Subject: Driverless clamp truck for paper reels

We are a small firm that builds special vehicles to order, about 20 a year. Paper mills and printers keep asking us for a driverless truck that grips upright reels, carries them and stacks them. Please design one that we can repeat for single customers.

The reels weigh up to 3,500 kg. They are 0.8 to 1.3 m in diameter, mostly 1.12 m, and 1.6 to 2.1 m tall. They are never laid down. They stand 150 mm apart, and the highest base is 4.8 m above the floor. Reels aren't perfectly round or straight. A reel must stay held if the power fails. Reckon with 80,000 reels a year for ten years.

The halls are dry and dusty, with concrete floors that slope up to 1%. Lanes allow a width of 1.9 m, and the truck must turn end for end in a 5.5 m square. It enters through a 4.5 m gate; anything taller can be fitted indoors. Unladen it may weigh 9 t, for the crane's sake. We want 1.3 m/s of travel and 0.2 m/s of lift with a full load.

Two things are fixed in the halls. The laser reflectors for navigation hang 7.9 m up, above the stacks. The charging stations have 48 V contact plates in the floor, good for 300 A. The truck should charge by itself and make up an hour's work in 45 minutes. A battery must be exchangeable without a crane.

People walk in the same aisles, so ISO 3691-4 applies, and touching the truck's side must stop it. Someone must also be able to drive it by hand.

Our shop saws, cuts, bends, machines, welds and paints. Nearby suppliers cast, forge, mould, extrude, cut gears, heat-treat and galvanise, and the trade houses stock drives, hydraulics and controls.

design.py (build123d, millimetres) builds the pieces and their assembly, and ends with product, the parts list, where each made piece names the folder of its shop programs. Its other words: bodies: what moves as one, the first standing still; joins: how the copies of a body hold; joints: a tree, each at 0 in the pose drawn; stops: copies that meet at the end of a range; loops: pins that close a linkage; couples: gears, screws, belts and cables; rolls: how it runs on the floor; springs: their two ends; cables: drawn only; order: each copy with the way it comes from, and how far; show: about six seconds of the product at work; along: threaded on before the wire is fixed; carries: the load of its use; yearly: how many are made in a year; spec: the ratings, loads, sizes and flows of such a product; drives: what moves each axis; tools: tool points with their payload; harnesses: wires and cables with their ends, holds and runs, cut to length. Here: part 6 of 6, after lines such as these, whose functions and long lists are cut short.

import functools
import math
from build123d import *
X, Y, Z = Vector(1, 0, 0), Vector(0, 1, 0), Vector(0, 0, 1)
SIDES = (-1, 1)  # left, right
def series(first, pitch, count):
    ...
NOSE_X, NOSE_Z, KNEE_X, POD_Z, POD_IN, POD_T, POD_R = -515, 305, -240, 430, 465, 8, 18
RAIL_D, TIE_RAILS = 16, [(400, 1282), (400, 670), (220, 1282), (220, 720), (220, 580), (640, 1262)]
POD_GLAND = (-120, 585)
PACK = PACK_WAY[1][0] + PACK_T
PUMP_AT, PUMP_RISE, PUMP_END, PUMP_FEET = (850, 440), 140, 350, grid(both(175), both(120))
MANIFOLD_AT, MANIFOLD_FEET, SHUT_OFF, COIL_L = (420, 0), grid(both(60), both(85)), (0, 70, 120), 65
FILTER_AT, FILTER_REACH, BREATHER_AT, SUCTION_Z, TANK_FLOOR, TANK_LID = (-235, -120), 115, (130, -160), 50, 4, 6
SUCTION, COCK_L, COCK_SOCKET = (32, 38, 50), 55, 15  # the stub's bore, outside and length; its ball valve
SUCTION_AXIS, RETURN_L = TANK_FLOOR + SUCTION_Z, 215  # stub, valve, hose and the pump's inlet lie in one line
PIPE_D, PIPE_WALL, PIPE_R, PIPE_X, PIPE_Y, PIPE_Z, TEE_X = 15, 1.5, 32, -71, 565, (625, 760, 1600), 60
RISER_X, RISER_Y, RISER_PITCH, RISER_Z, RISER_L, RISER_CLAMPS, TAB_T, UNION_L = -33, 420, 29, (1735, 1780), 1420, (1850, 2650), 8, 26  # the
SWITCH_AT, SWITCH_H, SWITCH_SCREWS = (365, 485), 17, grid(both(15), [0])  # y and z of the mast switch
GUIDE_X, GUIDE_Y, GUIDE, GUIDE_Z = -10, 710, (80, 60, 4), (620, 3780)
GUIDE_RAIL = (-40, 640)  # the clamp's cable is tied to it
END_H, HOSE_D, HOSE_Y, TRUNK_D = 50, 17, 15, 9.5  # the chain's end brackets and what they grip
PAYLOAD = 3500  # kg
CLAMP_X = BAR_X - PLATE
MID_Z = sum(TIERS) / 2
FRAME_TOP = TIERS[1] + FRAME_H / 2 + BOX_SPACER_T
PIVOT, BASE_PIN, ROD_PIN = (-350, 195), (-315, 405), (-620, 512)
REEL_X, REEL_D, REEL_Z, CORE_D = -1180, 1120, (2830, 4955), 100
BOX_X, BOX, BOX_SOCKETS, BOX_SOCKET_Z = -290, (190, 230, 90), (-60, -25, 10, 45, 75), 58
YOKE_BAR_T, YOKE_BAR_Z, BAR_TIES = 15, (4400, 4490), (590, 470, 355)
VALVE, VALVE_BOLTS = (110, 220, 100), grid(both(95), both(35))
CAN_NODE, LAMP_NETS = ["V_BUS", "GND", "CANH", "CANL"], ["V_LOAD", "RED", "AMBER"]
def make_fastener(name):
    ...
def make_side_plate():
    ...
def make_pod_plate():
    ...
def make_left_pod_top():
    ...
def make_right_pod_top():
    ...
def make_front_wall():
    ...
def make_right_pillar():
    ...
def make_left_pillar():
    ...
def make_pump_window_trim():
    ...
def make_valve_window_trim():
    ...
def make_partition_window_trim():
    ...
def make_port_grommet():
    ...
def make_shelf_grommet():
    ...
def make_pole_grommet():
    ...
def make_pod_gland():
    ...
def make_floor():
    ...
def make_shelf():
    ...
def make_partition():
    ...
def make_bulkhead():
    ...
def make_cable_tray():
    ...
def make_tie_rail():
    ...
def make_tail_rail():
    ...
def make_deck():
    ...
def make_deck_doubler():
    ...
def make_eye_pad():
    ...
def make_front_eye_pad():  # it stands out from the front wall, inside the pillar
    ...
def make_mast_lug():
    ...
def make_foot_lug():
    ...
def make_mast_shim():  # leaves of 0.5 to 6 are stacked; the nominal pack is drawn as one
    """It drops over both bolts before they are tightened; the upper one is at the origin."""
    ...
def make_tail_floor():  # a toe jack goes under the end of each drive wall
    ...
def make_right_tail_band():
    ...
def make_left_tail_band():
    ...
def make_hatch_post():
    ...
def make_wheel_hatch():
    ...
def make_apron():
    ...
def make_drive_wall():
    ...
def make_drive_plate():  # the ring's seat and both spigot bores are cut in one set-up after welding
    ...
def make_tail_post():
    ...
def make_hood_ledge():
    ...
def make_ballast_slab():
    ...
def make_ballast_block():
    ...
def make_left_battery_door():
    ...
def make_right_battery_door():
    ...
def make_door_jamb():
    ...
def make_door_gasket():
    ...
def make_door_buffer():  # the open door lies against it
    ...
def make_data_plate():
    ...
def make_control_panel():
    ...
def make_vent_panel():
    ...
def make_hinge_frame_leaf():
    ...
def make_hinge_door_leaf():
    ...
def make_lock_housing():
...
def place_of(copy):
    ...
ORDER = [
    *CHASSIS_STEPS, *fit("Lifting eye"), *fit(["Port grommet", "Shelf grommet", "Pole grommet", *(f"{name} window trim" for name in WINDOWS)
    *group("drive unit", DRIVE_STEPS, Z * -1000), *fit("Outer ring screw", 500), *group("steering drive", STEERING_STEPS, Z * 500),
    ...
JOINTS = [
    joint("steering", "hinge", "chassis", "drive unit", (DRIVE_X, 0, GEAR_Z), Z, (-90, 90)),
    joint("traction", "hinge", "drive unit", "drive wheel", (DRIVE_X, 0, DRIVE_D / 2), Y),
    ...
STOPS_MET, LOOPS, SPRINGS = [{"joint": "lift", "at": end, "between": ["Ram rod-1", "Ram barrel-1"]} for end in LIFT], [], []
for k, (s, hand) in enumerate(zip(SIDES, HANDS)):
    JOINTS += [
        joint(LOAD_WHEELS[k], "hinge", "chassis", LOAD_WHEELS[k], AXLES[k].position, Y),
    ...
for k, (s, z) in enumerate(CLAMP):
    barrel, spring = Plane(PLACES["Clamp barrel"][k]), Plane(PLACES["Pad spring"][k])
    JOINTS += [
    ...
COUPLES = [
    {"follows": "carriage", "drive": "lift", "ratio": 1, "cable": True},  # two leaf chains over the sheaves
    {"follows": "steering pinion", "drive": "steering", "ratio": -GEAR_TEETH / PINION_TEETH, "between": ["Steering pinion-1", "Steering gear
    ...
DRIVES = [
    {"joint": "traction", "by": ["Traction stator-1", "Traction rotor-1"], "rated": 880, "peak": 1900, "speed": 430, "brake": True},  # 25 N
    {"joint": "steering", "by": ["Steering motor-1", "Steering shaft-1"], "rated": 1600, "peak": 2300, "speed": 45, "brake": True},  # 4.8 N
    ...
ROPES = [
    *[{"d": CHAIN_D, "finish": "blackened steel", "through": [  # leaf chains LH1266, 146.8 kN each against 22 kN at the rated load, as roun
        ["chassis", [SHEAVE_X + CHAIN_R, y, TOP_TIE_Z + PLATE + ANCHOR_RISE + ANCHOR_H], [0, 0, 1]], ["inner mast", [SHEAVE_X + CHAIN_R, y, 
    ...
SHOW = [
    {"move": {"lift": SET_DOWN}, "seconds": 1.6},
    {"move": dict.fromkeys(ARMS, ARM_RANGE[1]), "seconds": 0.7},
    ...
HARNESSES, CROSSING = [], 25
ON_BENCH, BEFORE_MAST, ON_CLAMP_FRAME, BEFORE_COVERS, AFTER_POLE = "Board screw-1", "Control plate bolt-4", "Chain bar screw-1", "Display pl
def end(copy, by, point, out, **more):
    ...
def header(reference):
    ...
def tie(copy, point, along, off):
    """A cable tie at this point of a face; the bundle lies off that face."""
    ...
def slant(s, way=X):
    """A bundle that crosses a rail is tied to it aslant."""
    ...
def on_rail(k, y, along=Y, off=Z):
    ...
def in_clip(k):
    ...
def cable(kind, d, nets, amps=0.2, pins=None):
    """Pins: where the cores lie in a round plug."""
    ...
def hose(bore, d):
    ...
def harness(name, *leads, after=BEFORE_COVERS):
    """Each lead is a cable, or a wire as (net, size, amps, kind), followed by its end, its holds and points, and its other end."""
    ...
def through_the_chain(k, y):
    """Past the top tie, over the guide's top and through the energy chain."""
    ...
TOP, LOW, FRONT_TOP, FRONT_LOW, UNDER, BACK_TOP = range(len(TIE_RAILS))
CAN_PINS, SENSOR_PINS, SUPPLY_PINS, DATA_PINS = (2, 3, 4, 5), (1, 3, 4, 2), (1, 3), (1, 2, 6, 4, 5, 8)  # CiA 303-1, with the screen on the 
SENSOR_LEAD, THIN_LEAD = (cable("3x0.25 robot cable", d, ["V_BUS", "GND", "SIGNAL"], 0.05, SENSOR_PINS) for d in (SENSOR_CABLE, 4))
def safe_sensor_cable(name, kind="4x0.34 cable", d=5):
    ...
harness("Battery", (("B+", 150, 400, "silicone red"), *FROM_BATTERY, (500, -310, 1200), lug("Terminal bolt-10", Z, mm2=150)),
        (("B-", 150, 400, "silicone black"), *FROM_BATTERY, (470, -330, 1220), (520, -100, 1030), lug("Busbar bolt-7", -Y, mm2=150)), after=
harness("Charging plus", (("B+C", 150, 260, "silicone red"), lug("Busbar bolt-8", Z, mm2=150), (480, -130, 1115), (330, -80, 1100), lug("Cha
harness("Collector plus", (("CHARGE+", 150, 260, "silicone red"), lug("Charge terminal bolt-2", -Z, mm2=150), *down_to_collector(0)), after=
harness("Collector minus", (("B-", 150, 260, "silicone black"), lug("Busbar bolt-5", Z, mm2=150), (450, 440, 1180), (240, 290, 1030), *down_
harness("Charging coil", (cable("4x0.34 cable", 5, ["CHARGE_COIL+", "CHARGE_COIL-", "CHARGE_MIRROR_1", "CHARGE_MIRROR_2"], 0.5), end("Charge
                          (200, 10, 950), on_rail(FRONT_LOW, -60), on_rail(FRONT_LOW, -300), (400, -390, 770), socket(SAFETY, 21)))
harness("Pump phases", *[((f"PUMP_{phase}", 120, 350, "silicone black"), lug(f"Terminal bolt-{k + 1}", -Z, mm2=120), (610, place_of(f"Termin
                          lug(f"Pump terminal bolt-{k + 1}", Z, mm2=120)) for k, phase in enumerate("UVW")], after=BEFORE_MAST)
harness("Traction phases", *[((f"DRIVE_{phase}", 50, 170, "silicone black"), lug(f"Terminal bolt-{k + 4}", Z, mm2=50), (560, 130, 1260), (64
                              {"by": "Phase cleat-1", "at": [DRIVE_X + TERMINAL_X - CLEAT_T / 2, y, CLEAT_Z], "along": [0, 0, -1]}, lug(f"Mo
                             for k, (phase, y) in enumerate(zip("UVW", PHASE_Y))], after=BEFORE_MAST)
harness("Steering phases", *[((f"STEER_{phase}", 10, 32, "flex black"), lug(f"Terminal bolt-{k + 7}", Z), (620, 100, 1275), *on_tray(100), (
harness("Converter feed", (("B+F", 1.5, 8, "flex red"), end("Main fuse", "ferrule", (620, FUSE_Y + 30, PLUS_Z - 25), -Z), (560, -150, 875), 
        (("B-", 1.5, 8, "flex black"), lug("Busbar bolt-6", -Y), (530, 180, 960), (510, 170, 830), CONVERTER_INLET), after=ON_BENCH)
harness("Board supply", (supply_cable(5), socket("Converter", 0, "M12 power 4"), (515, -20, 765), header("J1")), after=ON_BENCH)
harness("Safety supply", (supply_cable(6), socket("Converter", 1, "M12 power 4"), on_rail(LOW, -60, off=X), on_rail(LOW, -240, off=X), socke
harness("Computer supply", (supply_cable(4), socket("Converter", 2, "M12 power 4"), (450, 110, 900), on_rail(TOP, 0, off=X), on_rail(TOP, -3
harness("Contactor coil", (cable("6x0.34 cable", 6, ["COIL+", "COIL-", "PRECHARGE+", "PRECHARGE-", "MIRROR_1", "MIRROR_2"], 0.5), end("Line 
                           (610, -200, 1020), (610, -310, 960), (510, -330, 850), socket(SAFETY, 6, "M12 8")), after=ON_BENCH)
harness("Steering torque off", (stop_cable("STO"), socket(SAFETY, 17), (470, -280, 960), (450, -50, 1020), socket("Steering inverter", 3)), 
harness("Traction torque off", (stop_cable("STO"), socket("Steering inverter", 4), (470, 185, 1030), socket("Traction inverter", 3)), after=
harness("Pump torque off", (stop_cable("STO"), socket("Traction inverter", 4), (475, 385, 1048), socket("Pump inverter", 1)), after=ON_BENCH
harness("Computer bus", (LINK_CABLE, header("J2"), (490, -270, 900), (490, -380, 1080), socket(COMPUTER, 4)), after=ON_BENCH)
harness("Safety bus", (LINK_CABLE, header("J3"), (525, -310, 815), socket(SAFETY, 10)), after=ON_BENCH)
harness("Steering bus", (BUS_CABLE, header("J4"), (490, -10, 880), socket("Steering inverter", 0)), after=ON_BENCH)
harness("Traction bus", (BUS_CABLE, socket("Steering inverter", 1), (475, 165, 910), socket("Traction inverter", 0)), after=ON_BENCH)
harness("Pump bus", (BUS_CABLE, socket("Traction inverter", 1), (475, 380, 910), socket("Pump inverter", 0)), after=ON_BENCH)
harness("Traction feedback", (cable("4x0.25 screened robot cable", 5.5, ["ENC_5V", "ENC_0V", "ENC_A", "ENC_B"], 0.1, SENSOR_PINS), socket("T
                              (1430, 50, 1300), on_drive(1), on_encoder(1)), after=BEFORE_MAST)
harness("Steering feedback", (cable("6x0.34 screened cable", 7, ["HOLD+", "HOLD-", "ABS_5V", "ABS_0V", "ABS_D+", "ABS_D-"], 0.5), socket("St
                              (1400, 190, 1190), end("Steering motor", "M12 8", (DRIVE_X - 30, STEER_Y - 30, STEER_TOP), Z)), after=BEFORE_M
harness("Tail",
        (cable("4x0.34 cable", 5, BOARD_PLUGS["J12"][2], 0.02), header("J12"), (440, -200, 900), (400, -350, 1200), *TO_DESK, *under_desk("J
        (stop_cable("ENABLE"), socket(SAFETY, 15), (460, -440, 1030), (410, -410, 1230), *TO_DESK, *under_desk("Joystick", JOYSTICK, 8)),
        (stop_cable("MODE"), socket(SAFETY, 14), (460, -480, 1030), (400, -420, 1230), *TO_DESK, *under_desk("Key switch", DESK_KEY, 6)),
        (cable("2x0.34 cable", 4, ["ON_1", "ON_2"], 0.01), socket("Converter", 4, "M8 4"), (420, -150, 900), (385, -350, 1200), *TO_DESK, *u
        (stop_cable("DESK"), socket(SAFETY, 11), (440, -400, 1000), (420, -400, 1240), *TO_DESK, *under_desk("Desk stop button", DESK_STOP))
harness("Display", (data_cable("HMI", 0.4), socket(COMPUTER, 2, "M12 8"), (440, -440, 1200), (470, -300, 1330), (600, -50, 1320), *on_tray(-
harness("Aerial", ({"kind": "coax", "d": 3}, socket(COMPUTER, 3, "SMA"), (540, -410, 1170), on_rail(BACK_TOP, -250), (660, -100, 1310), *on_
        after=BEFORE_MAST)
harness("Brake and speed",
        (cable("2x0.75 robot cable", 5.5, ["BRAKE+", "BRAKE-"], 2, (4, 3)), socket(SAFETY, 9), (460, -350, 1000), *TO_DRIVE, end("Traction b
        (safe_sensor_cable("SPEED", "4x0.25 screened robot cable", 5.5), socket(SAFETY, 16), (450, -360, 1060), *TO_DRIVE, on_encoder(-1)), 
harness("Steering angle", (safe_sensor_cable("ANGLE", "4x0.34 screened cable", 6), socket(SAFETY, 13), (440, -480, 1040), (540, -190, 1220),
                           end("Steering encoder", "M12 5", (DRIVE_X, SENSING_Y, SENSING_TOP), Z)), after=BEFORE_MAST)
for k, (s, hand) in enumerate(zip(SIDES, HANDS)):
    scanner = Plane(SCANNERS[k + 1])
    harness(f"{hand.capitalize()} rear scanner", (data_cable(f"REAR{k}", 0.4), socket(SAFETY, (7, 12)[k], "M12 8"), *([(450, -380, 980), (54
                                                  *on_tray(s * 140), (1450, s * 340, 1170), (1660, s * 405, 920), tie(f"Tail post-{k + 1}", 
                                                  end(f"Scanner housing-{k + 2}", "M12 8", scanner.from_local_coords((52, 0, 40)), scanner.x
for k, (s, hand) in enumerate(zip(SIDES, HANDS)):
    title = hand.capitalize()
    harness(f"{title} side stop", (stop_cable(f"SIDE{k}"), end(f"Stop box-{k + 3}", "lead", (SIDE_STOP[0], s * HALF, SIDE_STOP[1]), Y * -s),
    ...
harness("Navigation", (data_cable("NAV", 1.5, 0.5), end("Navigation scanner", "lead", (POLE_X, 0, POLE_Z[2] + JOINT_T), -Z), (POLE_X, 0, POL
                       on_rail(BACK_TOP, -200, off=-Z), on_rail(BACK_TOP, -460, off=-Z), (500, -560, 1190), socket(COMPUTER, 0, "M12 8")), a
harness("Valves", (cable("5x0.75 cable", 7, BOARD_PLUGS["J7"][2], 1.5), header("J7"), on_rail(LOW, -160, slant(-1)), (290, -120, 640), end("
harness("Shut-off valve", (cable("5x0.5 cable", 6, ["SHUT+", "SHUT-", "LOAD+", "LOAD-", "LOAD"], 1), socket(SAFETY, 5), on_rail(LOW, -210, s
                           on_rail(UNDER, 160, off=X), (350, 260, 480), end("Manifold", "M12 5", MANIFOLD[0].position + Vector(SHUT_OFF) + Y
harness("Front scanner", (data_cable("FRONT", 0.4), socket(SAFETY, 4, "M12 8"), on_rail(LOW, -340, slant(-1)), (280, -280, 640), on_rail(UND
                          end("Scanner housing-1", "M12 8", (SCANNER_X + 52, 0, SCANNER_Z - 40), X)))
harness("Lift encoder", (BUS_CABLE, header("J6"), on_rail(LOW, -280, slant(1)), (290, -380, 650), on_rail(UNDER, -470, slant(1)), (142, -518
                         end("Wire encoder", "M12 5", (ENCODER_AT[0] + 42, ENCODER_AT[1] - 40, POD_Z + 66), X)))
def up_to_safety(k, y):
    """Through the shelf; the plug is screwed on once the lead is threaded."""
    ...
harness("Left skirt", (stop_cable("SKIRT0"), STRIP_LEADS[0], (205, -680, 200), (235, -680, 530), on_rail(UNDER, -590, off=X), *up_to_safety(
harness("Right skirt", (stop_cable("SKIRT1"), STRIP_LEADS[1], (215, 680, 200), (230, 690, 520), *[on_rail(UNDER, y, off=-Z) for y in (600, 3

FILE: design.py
harness("Mast switch", (safe_sensor_cable("MAST"), end("Mast switch", "lead", Plane(PLACES["Mast switch"][0]).from_local_coords((-35, 0, SWITCH_H / 2)), Y), (-170, 540, 520),
                        {"by": "Pod gland-1", "at": [*POD_GLAND, POD_Z + 7], "along": [0, 0, -1]}, (-50, 600, 345), (142, 650, 345), (250, 660, 500),
                        *[on_rail(UNDER, y, off=(X - Z).normalized()) for y in (570, 300, 0, -220)], *up_to_safety(20, -330)))
PORT_Z = PACK + 90
harness("Suction hose", (hose(32, 42), end("Suction valve", "fitting", place_of("Suction valve-1").position + Y * COCK_L, Y), end("Gear pump", "fitting", (PUMP_AT[0], PUMP_AT[1] - PUMP_END, PACK + SUCTION_AXIS), -Y)), after="Manifold-1")
harness("Pressure hose", (hose(16, 24), end("Gear pump", "fitting", (PUMP_AT[0] - 55, 120, PORT_Z), -X), end("Manifold", "fitting", (MANIFOLD_AT[0] + 75, 48, PORT_Z), X)), after="Manifold-1")
harness("Return hose", (hose(19, 28), end("Manifold", "fitting", (MANIFOLD_AT[0] + 45, -70, PORT_Z + 15), -Y), (458, -290, 488),
                        end("Return filter", "fitting", PLACES["Return filter"][0].position + Vector(-FILTER_REACH, 48, 18), Y)), after="Filter screw-1")
harness("Lift hose", (hose(16, LIFT_HOSE_D), end("Manifold", "fitting", (MANIFOLD_AT[0] - 75, 20, PORT_Z + 30), -X), (142, 10, 400), (TEE_X, 5, 560),
                      {"by": "Hose clamp-1", "at": [TEE_X, 0, HOSE_CLAMP_Z], "along": [0, 0, 1]}, end("Lowering valve", "fitting", (TEE_X, 0, 1470), -Z)), after="Mast foot bolt-1")


# Mast and clamp
def on_box(s, k, by="M12 5"):
    return end("Junction box", by, (BOX_X + BOX_SOCKETS[k], s * (BOX[1] / 2 + 8), FRAME_TOP + BOX_SOCKET_Z), Y * s, keyed="numbered sleeves")


def on_valve(point, out):
    return end("Clamp valve", "M8 4", point, out, keyed="numbered sleeves")


BAR_BACK = CLAMP_X + YOKE_BAR_T
harness("Clamp trunk", (cable("4x1.5 screened chain cable", TRUNK_D, CAN_NODE, 1.2), header("J5"), (420, -60, 730), on_rail(LOW, 200, off=-X), (330, 400, 720), on_rail(FRONT_LOW, 480, slant(-1)), (142, 510, 760), (45, 585, 900), (40, 595, 1400),
                        *[tie("Guide rail-1", (GUIDE_RAIL[0] + RAIL_D / 2, GUIDE_RAIL[1], z), Z, X) for z in series(1750, 380, 5)],
                        *through_the_chain(1, GUIDE_Y), (MOVING_LEG, 690, 4445), *[tie("Chain bar-2", (BAR_BACK, y, 4450), Y, X) for y in BAR_TIES[:2]], on_box(1, 3, "M23 6")))
for k, (name, y) in enumerate((("Closing hose", GUIDE_Y - HOSE_Y), ("Opening hose", GUIDE_Y + HOSE_Y))):
    foot, head = (end(union, "fitting", place_of(union).position + Z * e * UNION_L, Z * e) for union, e in zip(share("Riser union", k, 2), SIDES))
    harness(f"Lower {name.lower()}", (hose(10, HOSE_D), end("Manifold", "fitting", (MANIFOLD_AT[0] - 10 - 45 * k, -70, PORT_Z - 30), -Y), (290, -420 - 15 * k, 465 - 10 * k), (142, -490 - 22 * k, 530), (55 - 30 * k, -565 - 10 * k, 700),
                                      (52 - 20 * k, -580 - 20 * k, 1340), (15 - 20 * k, -500 - 25 * k, 1520), foot))
    harness(name, (hose(10, HOSE_D), head, (-55, -500 - 30 * k, 3350), *through_the_chain(0, y),
                   *[tie("Chain bar-1", (BAR_BACK, -v, 4435 + 20 * k), Y, X) for v in BAR_TIES[::2]],
                   (-240, -200, 4420 + 15 * k), (-170 + 15 * k, -110 + 30 * k, 4340), (-150, -30 + 45 * k, 4170), end("Clamp valve", "fitting", (CLAMP_X, -20 + 45 * k, MID_Z), X)))
harness("Clamp valve", (cable("4x0.34 screened cable", 6, CAN_NODE, 0.8, CAN_PINS), on_box(-1, 3), (-225, -190, 4440), (-215, -110, 4300), (-200, -60, 4130), end("Clamp valve", "M12 5", (CLAMP_X, -57, MID_Z), X)))
RANGER = place_of("Reel ranger-1").position
harness("Reel ranger", (THIN_LEAD, end("Reel ranger", "lead", RANGER + Vector(-25, 22, 80), Y), (-440, 128, 4035), on_valve((CLAMP_X - 70, 95, MID_Z + 5), -X)), after=ON_CLAMP_FRAME)
for k, ((s, z), out) in enumerate(zip(CLAMP, OUTWARD)):
    title, eye, barrel = ARM_NAMES[k].capitalize(), Plane(PLACES["Reel sensor"][k]), Plane(PLACES["Clamp barrel"][k])
    onward = [(-380, s * 320, 4490), on_box(s, 0)] if out > 0 else [(-370, s * 300, 3630), (-260, s * 160, 3630), in_clip(8 + k), in_clip(9 + k), (-215, s * 195, 4440), on_box(s, 4)]
    harness(f"{title} reel sensor", (SENSOR_LEAD, end(f"Reel sensor-{k + 1}", "lead", eye.from_local_coords((-108, 50, 6)), eye.x_dir), in_clip(2 * k + 1), in_clip(2 * k), *onward))
    harness(f"{title} angle sensor", (SENSOR_LEAD, end(f"Angle sensor-{k + 1}", "lead", (PIVOT[0] + 25, s * PIVOT[1], MID_Z + 45 * out), X), (-255, s * 190, MID_Z + 45 * out), (-218 - 6 * out, s * 190, 4230),
                                      (-225 - 6 * out, s * (195 + 6 * out), 4385), (-285 - 15 * out, s * 205, 4455), on_box(s, 1 if out > 0 else 2)), after="Sensor shelf screw-1")
    face, gauge = MID_Z + out * VALVE[2] / 2, Plane(PLACES["Grip transducer"][k]).offset(TRANSDUCER_L)
    for n, (along, high) in enumerate(CYLINDER_PORTS):
        harness(f"{title} {('rod', 'bore')[n]} hose", (hose(6, 12), end("Clamp valve", "fitting", (-346, s * (19 + 38 * n), face), Z * out), (-355, s * (85 + 25 * n), z - out * (HOSE_LEVELS[n] + 8)),
                                                     (-398 - 10 * n, s * 200, z - out * HOSE_LEVELS[n]), end(f"Clamp barrel-{k + 1}", "fitting", barrel.from_local_coords((along, 16, 0)) - Z * out * high, barrel.y_dir)), after=ON_CLAMP_FRAME)
    harness(f"{title} grip", (THIN_LEAD, end(f"Grip transducer-{k + 1}", "lead", gauge.origin, gauge.z_dir), (-302, s * 350, gauge.origin.Z), (-308, s * 195, gauge.origin.Z), (-322, s * 95, z - out * 100),
                              on_valve((-320, s * 85, face), Z * out)), after=ON_CLAMP_FRAME)


def placed(name, piece):
    return [place * piece for place in PLACES[name]]


if __name__ == "__main__":
    assembly = Compound(children=[
        *placed("Floor", make_floor()),  # Floor
        *placed("Front wall", make_front_wall()),  # Front wall
        *placed("Bulkhead", make_bulkhead()),  # Bulkhead
        *placed("Shelf", make_shelf()),  # Shelf
        *placed("Battery guide", make_battery_guide()),  # Battery guide
        *placed("Partition", make_partition()),  # Partition
        *placed("Cable tray", make_cable_tray()),  # Cable tray
        *placed("Side plate", make_side_plate()),  # Side plate
        *placed("Tie rail", make_tie_rail()),  # Tie rail
        *placed("Door jamb", make_door_jamb()),  # Door jamb
        *placed("Pod plate", make_pod_plate()),  # Pod plate
        *placed("Left pod top", make_left_pod_top()),  # Left pod top
        *placed("Right pod top", make_right_pod_top()),  # Right pod top
        *placed("Left pillar", make_left_pillar()),  # Left pillar
        *placed("Right pillar", make_right_pillar()),  # Right pillar
        *placed("Mast lug", make_mast_lug()),  # Mast lug
        *placed("Foot lug", make_foot_lug()),  # Foot lug
        *placed("Deck", make_deck()),  # Deck
        *placed("Deck doubler", make_deck_doubler()),  # Deck doubler
        *placed("Eye pad", make_eye_pad()),  # Eye pad
        *placed("Front eye pad", make_front_eye_pad()),  # Front eye pad
        *placed("Tail floor", make_tail_floor()),  # Tail floor
        *placed("Drive wall", make_drive_wall()),  # Drive wall
        *placed("Drive plate", make_drive_plate()),  # Drive plate
        *placed("Tail post", make_tail_post()),  # Tail post
        *placed("Tail rail", make_tail_rail()),  # Tail rail
        *placed("Hatch post", make_hatch_post()),  # Hatch post
        *placed("Left tail band", make_left_tail_band()),  # Left tail band
        *placed("Right tail band", make_right_tail_band()),  # Right tail band
        *placed("Apron", make_apron()),  # Apron
        *placed("Wheel hatch", make_wheel_hatch()),  # Wheel hatch
        *placed("Hatch bolt", make_fastener("ISO4017 M10x20")),  # Hatch bolt
        *placed("Hood ledge", make_hood_ledge()),  # Hood ledge
        *placed("Port grommet", make_port_grommet()),  # Port grommet
        *placed("Shelf grommet", make_shelf_grommet()),  # Shelf grommet
        *placed("Pole grommet", make_pole_grommet()),  # Pole grommet
        *placed("Pump window trim", make_pump_window_trim()),  # Pump window trim
        *placed("Valve window trim", make_valve_window_trim()),  # Valve window trim
        *placed("Partition window trim", make_partition_window_trim()),  # Partition window trim
        *placed("Ballast slab", make_ballast_slab()),  # Ballast slab
        *placed("Ballast block", make_ballast_block()),  # Ballast block
        *placed("Slab bolt", make_fastener("ISO4017 M20x180")),  # Slab bolt
        *placed("Ballast rod", make_fastener("ROD M20x450")),  # Ballast rod
        *placed("Ballast washer", make_fastener("ISO7089 M20")),  # Ballast washer
        *placed("Ballast nut", make_fastener("ISO7040 M20")),  # Ballast nut
        *placed("Load axle", make_load_axle()),  # Load axle
        *placed("Axle washer", make_axle_washer()),  # Axle washer
        *placed("Axle screw", make_fastener("ISO4017 M16x35")),  # Axle screw
        *placed("Load hub", make_load_hub()),  # Load hub
        *placed("Wheel spacer", make_wheel_spacer()),  # Wheel spacer
        *placed("Load tyre", make_load_tyre()),  # Load tyre
        *placed("Wheel bearing inner", make_wheel_bearing_inner()),  # Wheel bearing inner
        *placed("Wheel bearing outer", make_wheel_bearing_outer()),  # Wheel bearing outer
        *placed("Gear case", make_gear_case()),  # Gear case
        *placed("Output shaft", make_output_shaft()),  # Output shaft
        *placed("Lay shaft", make_lay_shaft()),  # Lay shaft
        *placed("Traction stator", make_traction_stator()),  # Traction stator
        *placed("Traction rotor", make_traction_rotor()),  # Traction rotor
        *placed("Traction brake", make_traction_brake()),  # Traction brake
        *placed("Traction encoder", make_traction_encoder()),  # Traction encoder
        *placed("Phase cleat", make_phase_cleat()),  # Phase cleat
        *placed("Cleat screw", make_fastener("ISO4762 M6x40")),  # Cleat screw
        *placed("Lead bracket", make_lead_bracket()),  # Lead bracket
        *placed("Lead bracket screw", make_fastener("ISO4762 M6x12")),  # Lead bracket screw
        *placed("Drive rim", make_drive_rim()),  # Drive rim
        *placed("Drive tyre", make_drive_tyre()),  # Drive tyre
        *placed("Wheel bolt", make_fastener("ISO4017 M16x40")),  # Wheel bolt
        *placed("Steering gear", make_steering_gear()),  # Steering gear
        *placed("Slewing inner ring", make_slewing_inner_ring()),  # Slewing inner ring
        *placed("Slewing outer ring", make_slewing_outer_ring()),  # Slewing outer ring
        *placed("Inner ring screw", make_fastener("ISO4762 M10x80")),  # Inner ring screw
        *placed("Outer ring screw", make_fastener("ISO4762 M12x45")),  # Outer ring screw
        *placed("Steering motor", make_steering_motor()),  # Steering motor
        *placed("Steering shaft", make_steering_shaft()),  # Steering shaft
        *placed("Steering pinion", make_steering_pinion()),  # Steering pinion
        *placed("Pinion washer", make_pinion_washer()),  # Pinion washer
        *placed("Pinion screw", make_fastener("ISO4017 M10x25")),  # Pinion screw
        *placed("Steering motor screw", make_fastener("ISO4762 M10x30")),  # Steering motor screw
        *placed("Steering encoder", make_steering_encoder()),  # Steering encoder
        *placed("Encoder pinion", make_encoder_pinion()),  # Encoder pinion
        *placed("Steering encoder screw", make_fastener("ISO4762 M6x20")),  # Steering encoder screw
        *placed("Pack skid", make_pack_skid()),  # Pack skid
        *placed("Pack tray", make_pack_tray()),  # Pack tray
        *placed("Tray washer", make_fastener("ISO7089 M12")),  # Tray washer
        *placed("Tray bolt", make_fastener("ISO4017 M12x35")),  # Tray bolt
        *placed("Pump motor", make_pump_motor()),  # Pump motor
        *placed("Gear pump", make_gear_pump()),  # Gear pump
        *placed("Manifold", make_manifold()),  # Manifold
        *placed("Tank floor", make_tank_floor()),  # Tank floor
        *placed("Tank port wall", make_tank_port_wall()),  # Tank port wall
        *placed("Tank wall", make_tank_wall()),  # Tank wall
        *placed("Tank gasket", make_tank_gasket()),  # Tank gasket
        *placed("Tank cover", make_tank_cover()),  # Tank cover
        *placed("Tank cover bolt", make_fastener("ISO4017 M6x16")),  # Tank cover bolt
        *placed("Level gauge", make_level_gauge()),  # Level gauge
        *placed("Gauge bolt", make_gauge_bolt()),  # Gauge bolt
        *placed("Drain cock", make_drain_cock()),  # Drain cock
        *placed("Fill coupling", make_fill_coupling()),  # Fill coupling
        *placed("Suction stub", make_suction_stub()),  # Suction stub
        *placed("Suction valve", make_suction_valve()),  # Suction valve
        *placed("Tank lid", make_tank_lid()),  # Tank lid
        *placed("Return tube", make_return_tube()),  # Return tube
        *placed("Return filter", make_return_filter()),  # Return filter
        *placed("Filter can", make_filter_can()),  # Filter can
        *placed("Breather", make_breather()),  # Breather
        *placed("Breather screw", make_fastener("ISO4762 M5x10")),  # Breather screw
        *placed("Filter screw", make_fastener("ISO4762 M6x16")),  # Filter screw
        *placed("Pack bolt", make_fastener("ISO4017 M10x20")),  # Pack bolt
        *placed("Tank washer", make_fastener("ISO7089 M10")),  # Tank washer
        *placed("Tank bolt", make_fastener("ISO4762 M10x16")),  # Tank bolt
        *placed("Bed roller stud", make_bed_roller_stud()),  # Bed roller stud
        *placed("Bed roller", make_bed_roller()),  # Bed roller
        *placed("Bed roller nut", make_bed_roller_nut()),  # Bed roller nut
        *placed("Battery tray", make_battery_tray()),  # Battery tray
        *placed("Battery cells", make_battery_cells()),  # Battery cells
        *placed("Battery stop", make_battery_stop()),  # Battery stop
        *placed("Stop cleat", make_stop_cleat()),  # Stop cleat
        *placed("Charge collector", make_charge_collector()),  # Charge collector
        *placed("Collector screw", make_fastener("ISO4762 M8x25")),  # Collector screw
        *placed("Charge contactor", make_line_contactor()),  # Charge contactor

        *placed("Charge contactor screw", make_fastener("ISO4762 M6x20")),  # Charge contactor screw
        *placed("Charge terminal bolt", make_fastener("ISO4017 M8x16")),  # Charge terminal bolt
        *placed("Charge cleat", make_charge_cleat()),  # Charge cleat
        *placed("Charge cleat screw", make_fastener("ISO4762 M6x80")),  # Charge cleat screw
        *placed("Control plate", make_control_plate()),  # Control plate
        *placed("Control plate bolt", make_fastener("ISO4017 M8x16")),  # Control plate bolt
        *placed("Pump inverter", make_pump_inverter()),  # Pump inverter
        *placed("Traction inverter", make_traction_inverter()),  # Traction inverter
        *placed("Steering inverter", make_steering_inverter()),  # Steering inverter
        *placed("Line contactor", make_line_contactor()),  # Line contactor
        *placed("Main fuse", make_main_fuse()),  # Main fuse
        *placed("Converter", make_converter()),  # Converter
        *placed("Safety controller", make_safety_controller()),  # Safety controller
        *placed("Vehicle computer", make_vehicle_computer()),  # Vehicle computer
        *placed("Case screw", make_fastener("ISO4762 M6x16")),  # Case screw
        *placed("Plus busbar", make_plus_busbar()),  # Plus busbar
        *placed("Minus busbar", make_minus_busbar()),  # Minus busbar
        *placed("Fuse link", make_fuse_link()),  # Fuse link
        *placed("Traction fuse", make_branch_fuse()),  # Traction fuse
        *placed("Steering fuse", make_branch_fuse()),  # Steering fuse
        *placed("Busbar bolt", make_fastener("ISO4017 M8x20")),  # Busbar bolt
        *placed("Fuse bolt", make_fastener("ISO4017 M8x16")),  # Fuse bolt
        *placed("Terminal bolt", make_fastener("ISO4017 M8x16")),  # Terminal bolt
        *placed("Pump terminal bolt", make_fastener("ISO4017 M8x16")),  # Pump terminal bolt
        *placed("Motor terminal bolt", make_fastener("ISO4017 M8x16")),  # Motor terminal bolt
        *placed("Interface board", make_interface_board()),  # Interface board
        *placed("Board standoff", make_board_standoff()),  # Board standoff
        *placed("Board screw", make_fastener("ISO4762 M3x6")),  # Board screw
        *placed("Fan bracket", make_fan_bracket()),  # Fan bracket
        *placed("Fan", make_fan()),  # Fan
        *placed("Fan screw", make_fastener("ISO4762 M4x30")),  # Fan screw
        *placed("Fan bracket bolt", make_fastener("ISO4017 M6x12")),  # Fan bracket bolt
        *placed("Left battery door", make_left_battery_door()),  # Left battery door
        *placed("Right battery door", make_right_battery_door()),  # Right battery door
        *placed("Door gasket", make_door_gasket()),  # Door gasket
        *placed("Left tail door", make_left_tail_door()),  # Left tail door
        *placed("Right tail door", make_right_tail_door()),  # Right tail door
        *placed("Hinge frame leaf", make_hinge_frame_leaf()),  # Hinge frame leaf
        *placed("Hinge door leaf", make_hinge_door_leaf()),  # Hinge door leaf
        *placed("Hinge frame screw", make_fastener("ISO10642 M5x16")),  # Hinge frame screw
        *placed("Hinge door screw", make_fastener("ISO10642 M5x20")),  # Hinge door screw
        *placed("Hinge washer", make_fastener("ISO7089 M5")),  # Hinge washer
        *placed("Hinge nut", make_fastener("ISO7040 M5")),  # Hinge nut
        *placed("Lock housing", make_lock_housing()),  # Lock housing
        *placed("Lock nut", make_lock_nut()),  # Lock nut
        *placed("Lock insert", make_lock_insert()),  # Lock insert
        *placed("Lock tongue", make_lock_tongue()),  # Lock tongue
        *placed("Tongue screw", make_fastener("ISO7380 M6x10")),  # Tongue screw
        *placed("Control panel", make_control_panel()),  # Control panel
        *placed("Vent panel", make_vent_panel()),  # Vent panel
        *placed("Door buffer", make_door_buffer()),  # Door buffer
        *placed("Data plate", make_data_plate()),  # Data plate
        *placed("Panel screw", make_fastener("ISO7380 M6x12")),  # Panel screw
        *placed("Skirt rail", make_skirt_rail()),  # Skirt rail
        *placed("Skirt", make_skirt()),  # Skirt
        *placed("Skirt screw", make_fastener("ISO10642 M6x16")),  # Skirt screw
        *placed("Contact strip", make_contact_strip()),  # Contact strip
        *placed("Left corner bumper", make_left_corner_bumper()),  # Left corner bumper
        *placed("Right corner bumper", make_right_corner_bumper()),  # Right corner bumper
        *placed("Hood", make_hood()),  # Hood
        *placed("Console", make_console()),  # Console
        *placed("Sealing washer", make_sealing_washer()),  # Sealing washer
        *placed("Hood screw", make_fastener("ISO7380 M6x16")),  # Hood screw
        *placed("Console screw", make_fastener("ISO7380 M6x16")),  # Console screw
        *placed("Tail hook", make_tail_hook()),  # Tail hook
        *placed("Hook screw", make_fastener("ISO7380 M6x16")),  # Hook screw
        *placed("Hook lock nut", make_fastener("ISO4032 M6")),  # Hook lock nut
        *placed("Keeper screw", make_fastener("ISO4762 M5x12")),  # Keeper screw
        *placed("Keeper washer", make_fastener("ISO7089 M5")),  # Keeper washer
        *placed("Keeper nut", make_fastener("ISO7040 M5")),  # Keeper nut
        *placed("Display plate", make_display_plate()),  # Display plate
        *placed("Display plate screw", make_fastener("ISO4762 M6x16")),  # Display plate screw
        *placed("Display", make_display()),  # Display
        *placed("Display screw", make_fastener("ISO4762 M4x10")),  # Display screw
        *placed("Joystick", make_joystick()),  # Joystick
        *placed("Desk stop button", make_desk_stop_button()),  # Desk stop button
        *placed("Key switch", make_key_switch()),  # Key switch
        *placed("Panel nut", make_panel_nut()),  # Panel nut
        *placed("Aerial gasket", make_aerial_gasket()),  # Aerial gasket
        *placed("Aerial", make_aerial()),  # Aerial
        *placed("Aerial nut", make_fastener("ISO4032 M16")),  # Aerial nut
        *placed("Outer rail", make_outer_rail()),  # Outer rail
        *placed("Tie block", make_tie_block()),  # Tie block
        *placed("Foot tie", make_foot_tie()),  # Foot tie
        *placed("Outer tie", make_outer_tie()),  # Outer tie
        *placed("Top tie", make_top_tie()),  # Top tie
        *placed("Mast collar", make_mast_collar()),  # Mast collar
        *placed("Mast back plate", make_mast_back_plate()),  # Mast back plate
        *placed("Mast foot", make_mast_foot()),  # Mast foot
        *placed("Ram seat", make_ram_seat()),  # Ram seat
        *placed("Seat gusset", make_seat_gusset()),  # Seat gusset
        *placed("Guide stay", make_guide_stay()),  # Guide stay
        *placed("Guide rail", make_guide_rail()),  # Guide rail
        *placed("Chain guide", make_chain_guide()),  # Chain guide
        *placed("Scanner arm", make_scanner_arm()),  # Scanner arm
        *placed("Scanner plate", make_scanner_plate()),  # Scanner plate
        *placed("Mast shim", make_mast_shim()),  # Mast shim
        *placed("Mast foot bolt", make_fastener("ISO4017 M20x70")),  # Mast foot bolt
        *placed("Mast back bolt", make_fastener("ISO4017 M20x50")),  # Mast back bolt
        *placed("Foot tie bolt", make_fastener("ISO4017 M20x60")),  # Foot tie bolt
        *placed("Ram barrel", make_ram_barrel()),  # Ram barrel
        *placed("Ram rod", make_ram_rod()),  # Ram rod
        *placed("Ram foot bolt", make_fastener("ISO4017 M16x50")),  # Ram foot bolt
        *placed("Ram head bolt", make_fastener("ISO4017 M16x80")),  # Ram head bolt
        *placed("Lowering valve", make_lowering_valve()),  # Lowering valve
        *placed("Lowering valve bolt", make_fastener("ISO4017 M8x40")),  # Lowering valve bolt
        *placed("Hose clamp", make_hose_clamp()),  # Hose clamp
        *placed("Hose clamp screw", make_fastener("ISO4762 M6x70")),  # Hose clamp screw
        *placed("Left feed pipe", make_left_feed_pipe()),  # Left feed pipe
        *placed("Right feed pipe", make_right_feed_pipe()),  # Right feed pipe
        *placed("Riser tab", make_riser_tab()),  # Riser tab
        *placed("Riser pipe", make_riser_pipe()),  # Riser pipe
        *placed("Riser clamp", make_riser_clamp()),  # Riser clamp
        *placed("Riser bolt", make_fastener("ISO4017 M8x35")),  # Riser bolt
        *placed("Riser union", make_riser_union()),  # Riser union
        *placed("Riser cap", make_riser_cap()),  # Riser cap
        *placed("Switch pad", make_switch_pad()),  # Switch pad
        *placed("Mast switch", make_mast_switch()),  # Mast switch
        *placed("Mast switch screw", make_fastener("ISO4762 M5x25")),  # Mast switch screw
        *placed("Pod gland", make_pod_gland()),  # Pod gland
        *placed("Inner rail", make_inner_rail()),  # Inner rail
        *placed("Carriage stop", make_carriage_stop()),  # Carriage stop
        *placed("Carriage stop screw", make_fastener("ISO4762 M10x40")),  # Carriage stop screw
        *placed("Inner foot tie", make_inner_foot_tie()),  # Inner foot tie
        *placed("Inner tie", make_inner_tie()),  # Inner tie
        *placed("Crown", make_crown()),  # Crown
        *placed("Sheave hanger", make_sheave_hanger()),  # Sheave hanger
        *placed("Sheave", make_sheave()),  # Sheave
        *placed("Sheave pin", make_sheave_pin()),  # Sheave pin
        *placed("Sheave bearing inner", make_sheave_bearing_inner()),  # Sheave bearing inner
        *placed("Sheave bearing outer", make_sheave_bearing_outer()),  # Sheave bearing outer
        *placed("Sheave spacer", make_sheave_spacer()),  # Sheave spacer
        *placed("Sheave circlip", make_sheave_circlip()),  # Sheave circlip
        *placed("Carriage cheek", make_carriage_cheek()),  # Carriage cheek
        *placed("Carriage bar", make_carriage_bar()),  # Carriage bar
        *placed("Anchor bar", make_anchor_bar()),  # Anchor bar
        *placed("Roller stub", make_roller_stub()),  # Roller stub
        *placed("Roller inner", make_roller_inner()),  # Roller inner
        *placed("Roller outer", make_roller_outer()),  # Roller outer
        *placed("Thrust cap", make_thrust_cap()),  # Thrust cap
        *placed("Thrust cap screw", make_fastener("ISO10642 M10x25")),  # Thrust cap screw
        *placed("Chain anchor", make_chain_anchor()),  # Chain anchor
        *placed("Anchor top nut", make_fastener("ISO4032 M20")),  # Anchor top nut
        *placed("Anchor nut", make_fastener("ISO4032 M20")),  # Anchor nut
        *placed("Anchor lock nut", make_fastener("ISO4032 M20")),  # Anchor lock nut
        *placed("Clamp plate", make_clamp_plate()),  # Clamp plate
        *placed("Cylinder yoke", make_cylinder_yoke()),  # Cylinder yoke
        *placed("Frame plate", make_frame_plate()),  # Frame plate
        *placed("Clamp bumper", make_clamp_bumper()),  # Clamp bumper
        *placed("Sensor shelf", make_sensor_shelf()),  # Sensor shelf
        *placed("Sensor shelf screw", make_fastener("ISO4762 M6x35")),  # Sensor shelf screw
        *placed("Chain bar", make_chain_bar()),  # Chain bar
        *placed("Pivot bush", make_pivot_bush()),  # Pivot bush
        *placed("Clamp screw", make_fastener("ISO4762 M20x50")),  # Clamp screw
        *placed("Clamp valve", make_clamp_valve()),  # Clamp valve
        *placed("Reel ranger", make_reel_ranger()),  # Reel ranger
        *placed("Reel ranger screw", make_fastener("ISO4762 M6x16")),  # Reel ranger screw
        *placed("Clamp valve screw", make_fastener("ISO4762 M8x90")),  # Clamp valve screw
        *placed("Junction box", make_junction_box()),  # Junction box
        *placed("Box spacer", make_box_spacer()),  # Box spacer
        *placed("Junction box screw", make_fastener("ISO4762 M6x35")),  # Junction box screw
        *placed("Angle sensor", make_angle_sensor()),  # Angle sensor
        *placed("Angle sensor screw", make_fastener("ISO4762 M4x12")),  # Angle sensor screw
        *placed("Chain end", make_chain_end()),  # Chain end
        *placed("Chain end screw", make_fastener("ISO4762 M5x16")),  # Chain end screw
        *placed("Chain bar screw", make_fastener("ISO4762 M5x25")),  # Chain bar screw
        *placed("Arm inner skin", make_arm_inner_skin()),  # Arm inner skin
        *placed("Rod lug", make_rod_lug()),  # Rod lug
        *placed("Arm rib", make_arm_rib()),  # Arm rib
        *placed("Arm outer skin", make_arm_outer_skin()),  # Arm outer skin
        *placed("Spring seat", make_spring_seat()),  # Spring seat
        *placed("Arm knuckle", make_arm_knuckle()),  # Arm knuckle
        *placed("Sensor guard", make_sensor_guard()),  # Sensor guard
        *placed("Reel sensor", make_reel_sensor()),  # Reel sensor
        *placed("Reel sensor screw", make_fastener("ISO4762 M3x20")),  # Reel sensor screw
        *placed("Cable clip", make_cable_clip()),  # Cable clip
        *placed("Cable clip screw", make_fastener("ISO7380 M5x10")),  # Cable clip screw
        *placed("Pivot pin", make_pivot_pin()),  # Pivot pin
        *placed("Keeper bolt", make_fastener("ISO4762 M10x30")),  # Keeper bolt
        *placed("Pivot circlip", make_pivot_circlip()),  # Pivot circlip
        *placed("Magnet carrier", make_magnet_carrier()),  # Magnet carrier
        *placed("Pin magnet", make_pin_magnet()),  # Pin magnet
        *placed("Rod pin", make_rod_pin()),  # Rod pin
        *placed("Base pin", make_base_pin()),  # Base pin
        *placed("Cylinder circlip", make_cylinder_circlip()),  # Cylinder circlip
        *placed("Clamp barrel", make_clamp_barrel()),  # Clamp barrel
        *placed("Clamp rod", make_clamp_rod()),  # Clamp rod
        *placed("Eye bush", make_eye_bush()),  # Eye bush
        *placed("Grip transducer", make_grip_transducer()),  # Grip transducer
        *placed("Pad bush", make_pad_bush()),  # Pad bush
        *placed("Pad", make_pad()),  # Pad
        *placed("Pad ear", make_pad_ear()),  # Pad ear
        *placed("Pad facing", make_pad_facing()),  # Pad facing
        *placed("Pad pin", make_pad_pin()),  # Pad pin
        *placed("Pad circlip", make_pad_circlip()),  # Pad circlip
        *placed("Pad spring", make_pad_spring()),  # Pad spring
        *placed("Spring peg", make_fastener("ISO4762 M8x12")),  # Spring peg
        *placed("Link sleeve", make_link_sleeve()),  # Link sleeve
        *placed("Link plate", make_link_plate()),  # Link plate
        *placed("Link screw", make_fastener("ISO7380 M8x50")),  # Link screw
        *placed("Paper reel", make_paper_reel()),  # Paper reel
        *placed("Pole base", make_pole_base()),  # Pole base
        *placed("Lower pole shell", make_lower_pole_shell()),  # Lower pole shell
        *placed("Upper pole shell", make_upper_pole_shell()),  # Upper pole shell
        *placed("Pole gusset", make_pole_gusset()),  # Pole gusset
        *placed("Pole flange", make_pole_flange()),  # Pole flange
        *placed("Pole head", make_pole_head()),  # Pole head
        *placed("Spreader arm", make_spreader_arm()),  # Spreader arm
        *placed("Pole stud", make_fastener("ROD M16x140")),  # Pole stud
        *placed("Stud lock nut", make_fastener("ISO4032 M16")),  # Stud lock nut
        *placed("Levelling nut", make_fastener("ISO4032 M16")),  # Levelling nut
        *placed("Pole nut", make_fastener("ISO4032 M16")),  # Pole nut
        *placed("Pole joint bolt", make_fastener("ISO4017 M10x40")),  # Pole joint bolt
        *placed("Pole joint nut", make_fastener("ISO7040 M10")),  # Pole joint nut
        *placed("Navigation scanner", make_navigation_scanner()),  # Navigation scanner
        *placed("Navigation scanner screw", make_fastener("ISO4762 M6x20")),  # Navigation scanner screw
        *placed("Stay eye", make_stay_eye()),  # Stay eye
        *placed("Lifting eye", make_lifting_eye()),  # Lifting eye
        *placed("Turnbuckle", make_turnbuckle()),  # Turnbuckle
        *placed("Turnbuckle bolt", make_fastener("ISO4017 M10x35")),  # Turnbuckle bolt
        *placed("Rope clip", make_rope_clip()),  # Rope clip
        *placed("Lamp stand", make_lamp_stand()),  # Lamp stand
        *placed("Red lamp", make_red_lamp()),  # Red lamp
        *placed("Amber lamp", make_amber_lamp()),  # Amber lamp
        *placed("Lamp cap", make_lamp_cap()),  # Lamp cap
        *placed("Lamp screw", make_fastener("ISO4762 M4x12")),  # Lamp screw
        *placed("Stop box", make_stop_box()),  # Stop box
        *placed("Stop button", make_stop_button()),  # Stop button
        *placed("Stop box screw", make_fastener("ISO4762 M4x12")),  # Stop box screw
        *placed("Scanner housing", make_scanner_housing()),  # Scanner housing
        *placed("Scanner window", make_scanner_window()),  # Scanner window
        *placed("Front scanner screw", make_fastener("ISO4762 M5x16")),  # Front scanner screw
        *placed("Rear scanner screw", make_fastener("ISO4762 M5x35")),  # Rear scanner screw
        *placed("Wire encoder", make_wire_encoder()),  # Wire encoder
        *placed("Wire encoder screw", make_fastener("ISO4762 M6x12")),  # Wire encoder screw
    ])

product = {
    "name": "Paper reel clamp AGV",
    "yearly": 20,

    "pieces": PIECES,
    "bodies": BODIES,
    "joins": JOINS,
    "joints": JOINTS,
    "stops": STOPS_MET,
    "loops": LOOPS,
    "couples": COUPLES,
    "springs": SPRINGS,
    "rolls": {"along": [1, 0, 0], "wheels": [["traction", "Drive tyre-1"], *[[name, *share("Load tyre", k, 2)] for k, name in enumerate(LOAD_WHEELS)]], "driven_by": "traction"},
    "drives": DRIVES,
    "tools": [{"on": "Clamp plate-1", "at": [REEL_X, 0, MID_Z], "payload_kg": PAYLOAD}],
    "carries": [{"on": every("Pad"), "newtons": round(PAYLOAD * 9.81)}],
    # Supply 48 V: battery, 640 A plug, 500 A fuse, 600 A line contactor with precharge, busbars ("Battery"); the traction and steering inverters behind fuses of 250 and 40 A
    #             400 A in a rated lift (365 A, and 35 A to creep: with the mast switch open the speed is held to 0.3 m/s), 570 A for the 3 s before it opens, 160 A in the mean
    #             Charging, 260 A: floor collector ("Collector plus", "Collector minus"), charging contactor, 500 A fuse ("Charging plus"). The truck docks by itself between jobs: 37 minutes
    #             make up an hour's work. The safety controller shuts this contactor only at rest on the station, and reads it back ("Charging coil"); the fans run meanwhile
    #        48 V 10 A: control fuse, converter ("Converter feed"), which the key switches on ("Tail")
    #        24 V 15 A: converter, to board, safety controller and computer ("Board supply", "Safety supply", "Computer supply")
    #        from the board: V_LOAD 24 V 4 A for valves, lamps and fans; V_BUS 24 V 3 A for the CAN nodes; 5 V for the joystick
    # Traction motor, 170 A a phase: traction inverter ("Traction phases"); its encoder ("Traction feedback"); its brake and the encoder's safe output: safety controller ("Brake and speed")
    # Steering motor, 32 A a phase: steering inverter ("Steering phases"); its brake and encoder ("Steering feedback"); the encoder on the gear: safety controller ("Steering angle")
    # Pump motor, 350 A a phase: pump inverter ("Pump phases"); lift, close and open valves, and the lowering valve by regulated current: board J7 ("Valves"); wire encoder: J6 ("Lift encoder")
    # Clamp valve, four angle and four reel sensors: junction box, each by the harness of its name; the box: board J5 ("Clamp trunk")
    # Four grip transducers and the ranger: clamp valve; when a cylinder has lost 5% of its pressure the pump makes it up, and if that fails the reel is set down
    # Five stop buttons, three scanners, both skirts' contact strips, mast switch, the key's mode contacts and the joystick's enabling button: safety controller. It takes the torque off
    #        all three inverters ("... torque off"), drops the line contactor and reads it back ("Contactor coil"), and drops the traction brake and the valve in series with lowering
    #        and unclamping; it also reads the load pressure ("Shut-off valve"). In turns it holds the skirts' sideways speed to 0.15 m/s, which stops within 26 of their 31 mm of overtravel
    # Navigation scanner, display and aerial: computer; joystick: board J12 ("Tail"); lamps: J8 and J9; fans: J10 and J11
    "cables": ROPES,
    "harnesses": HARNESSES,
    "order": ORDER,
    "show": SHOW,
    "spec": {"grams": 8000000, "volts": 48,
             "flows": [{"of": "oil", "bar": 160, "in": [TEE_X, 0, PIPE_Z[2]], "out": [x, y, PIPE_Z[1]], "bore": 10} for x, y in RAMS]},
}
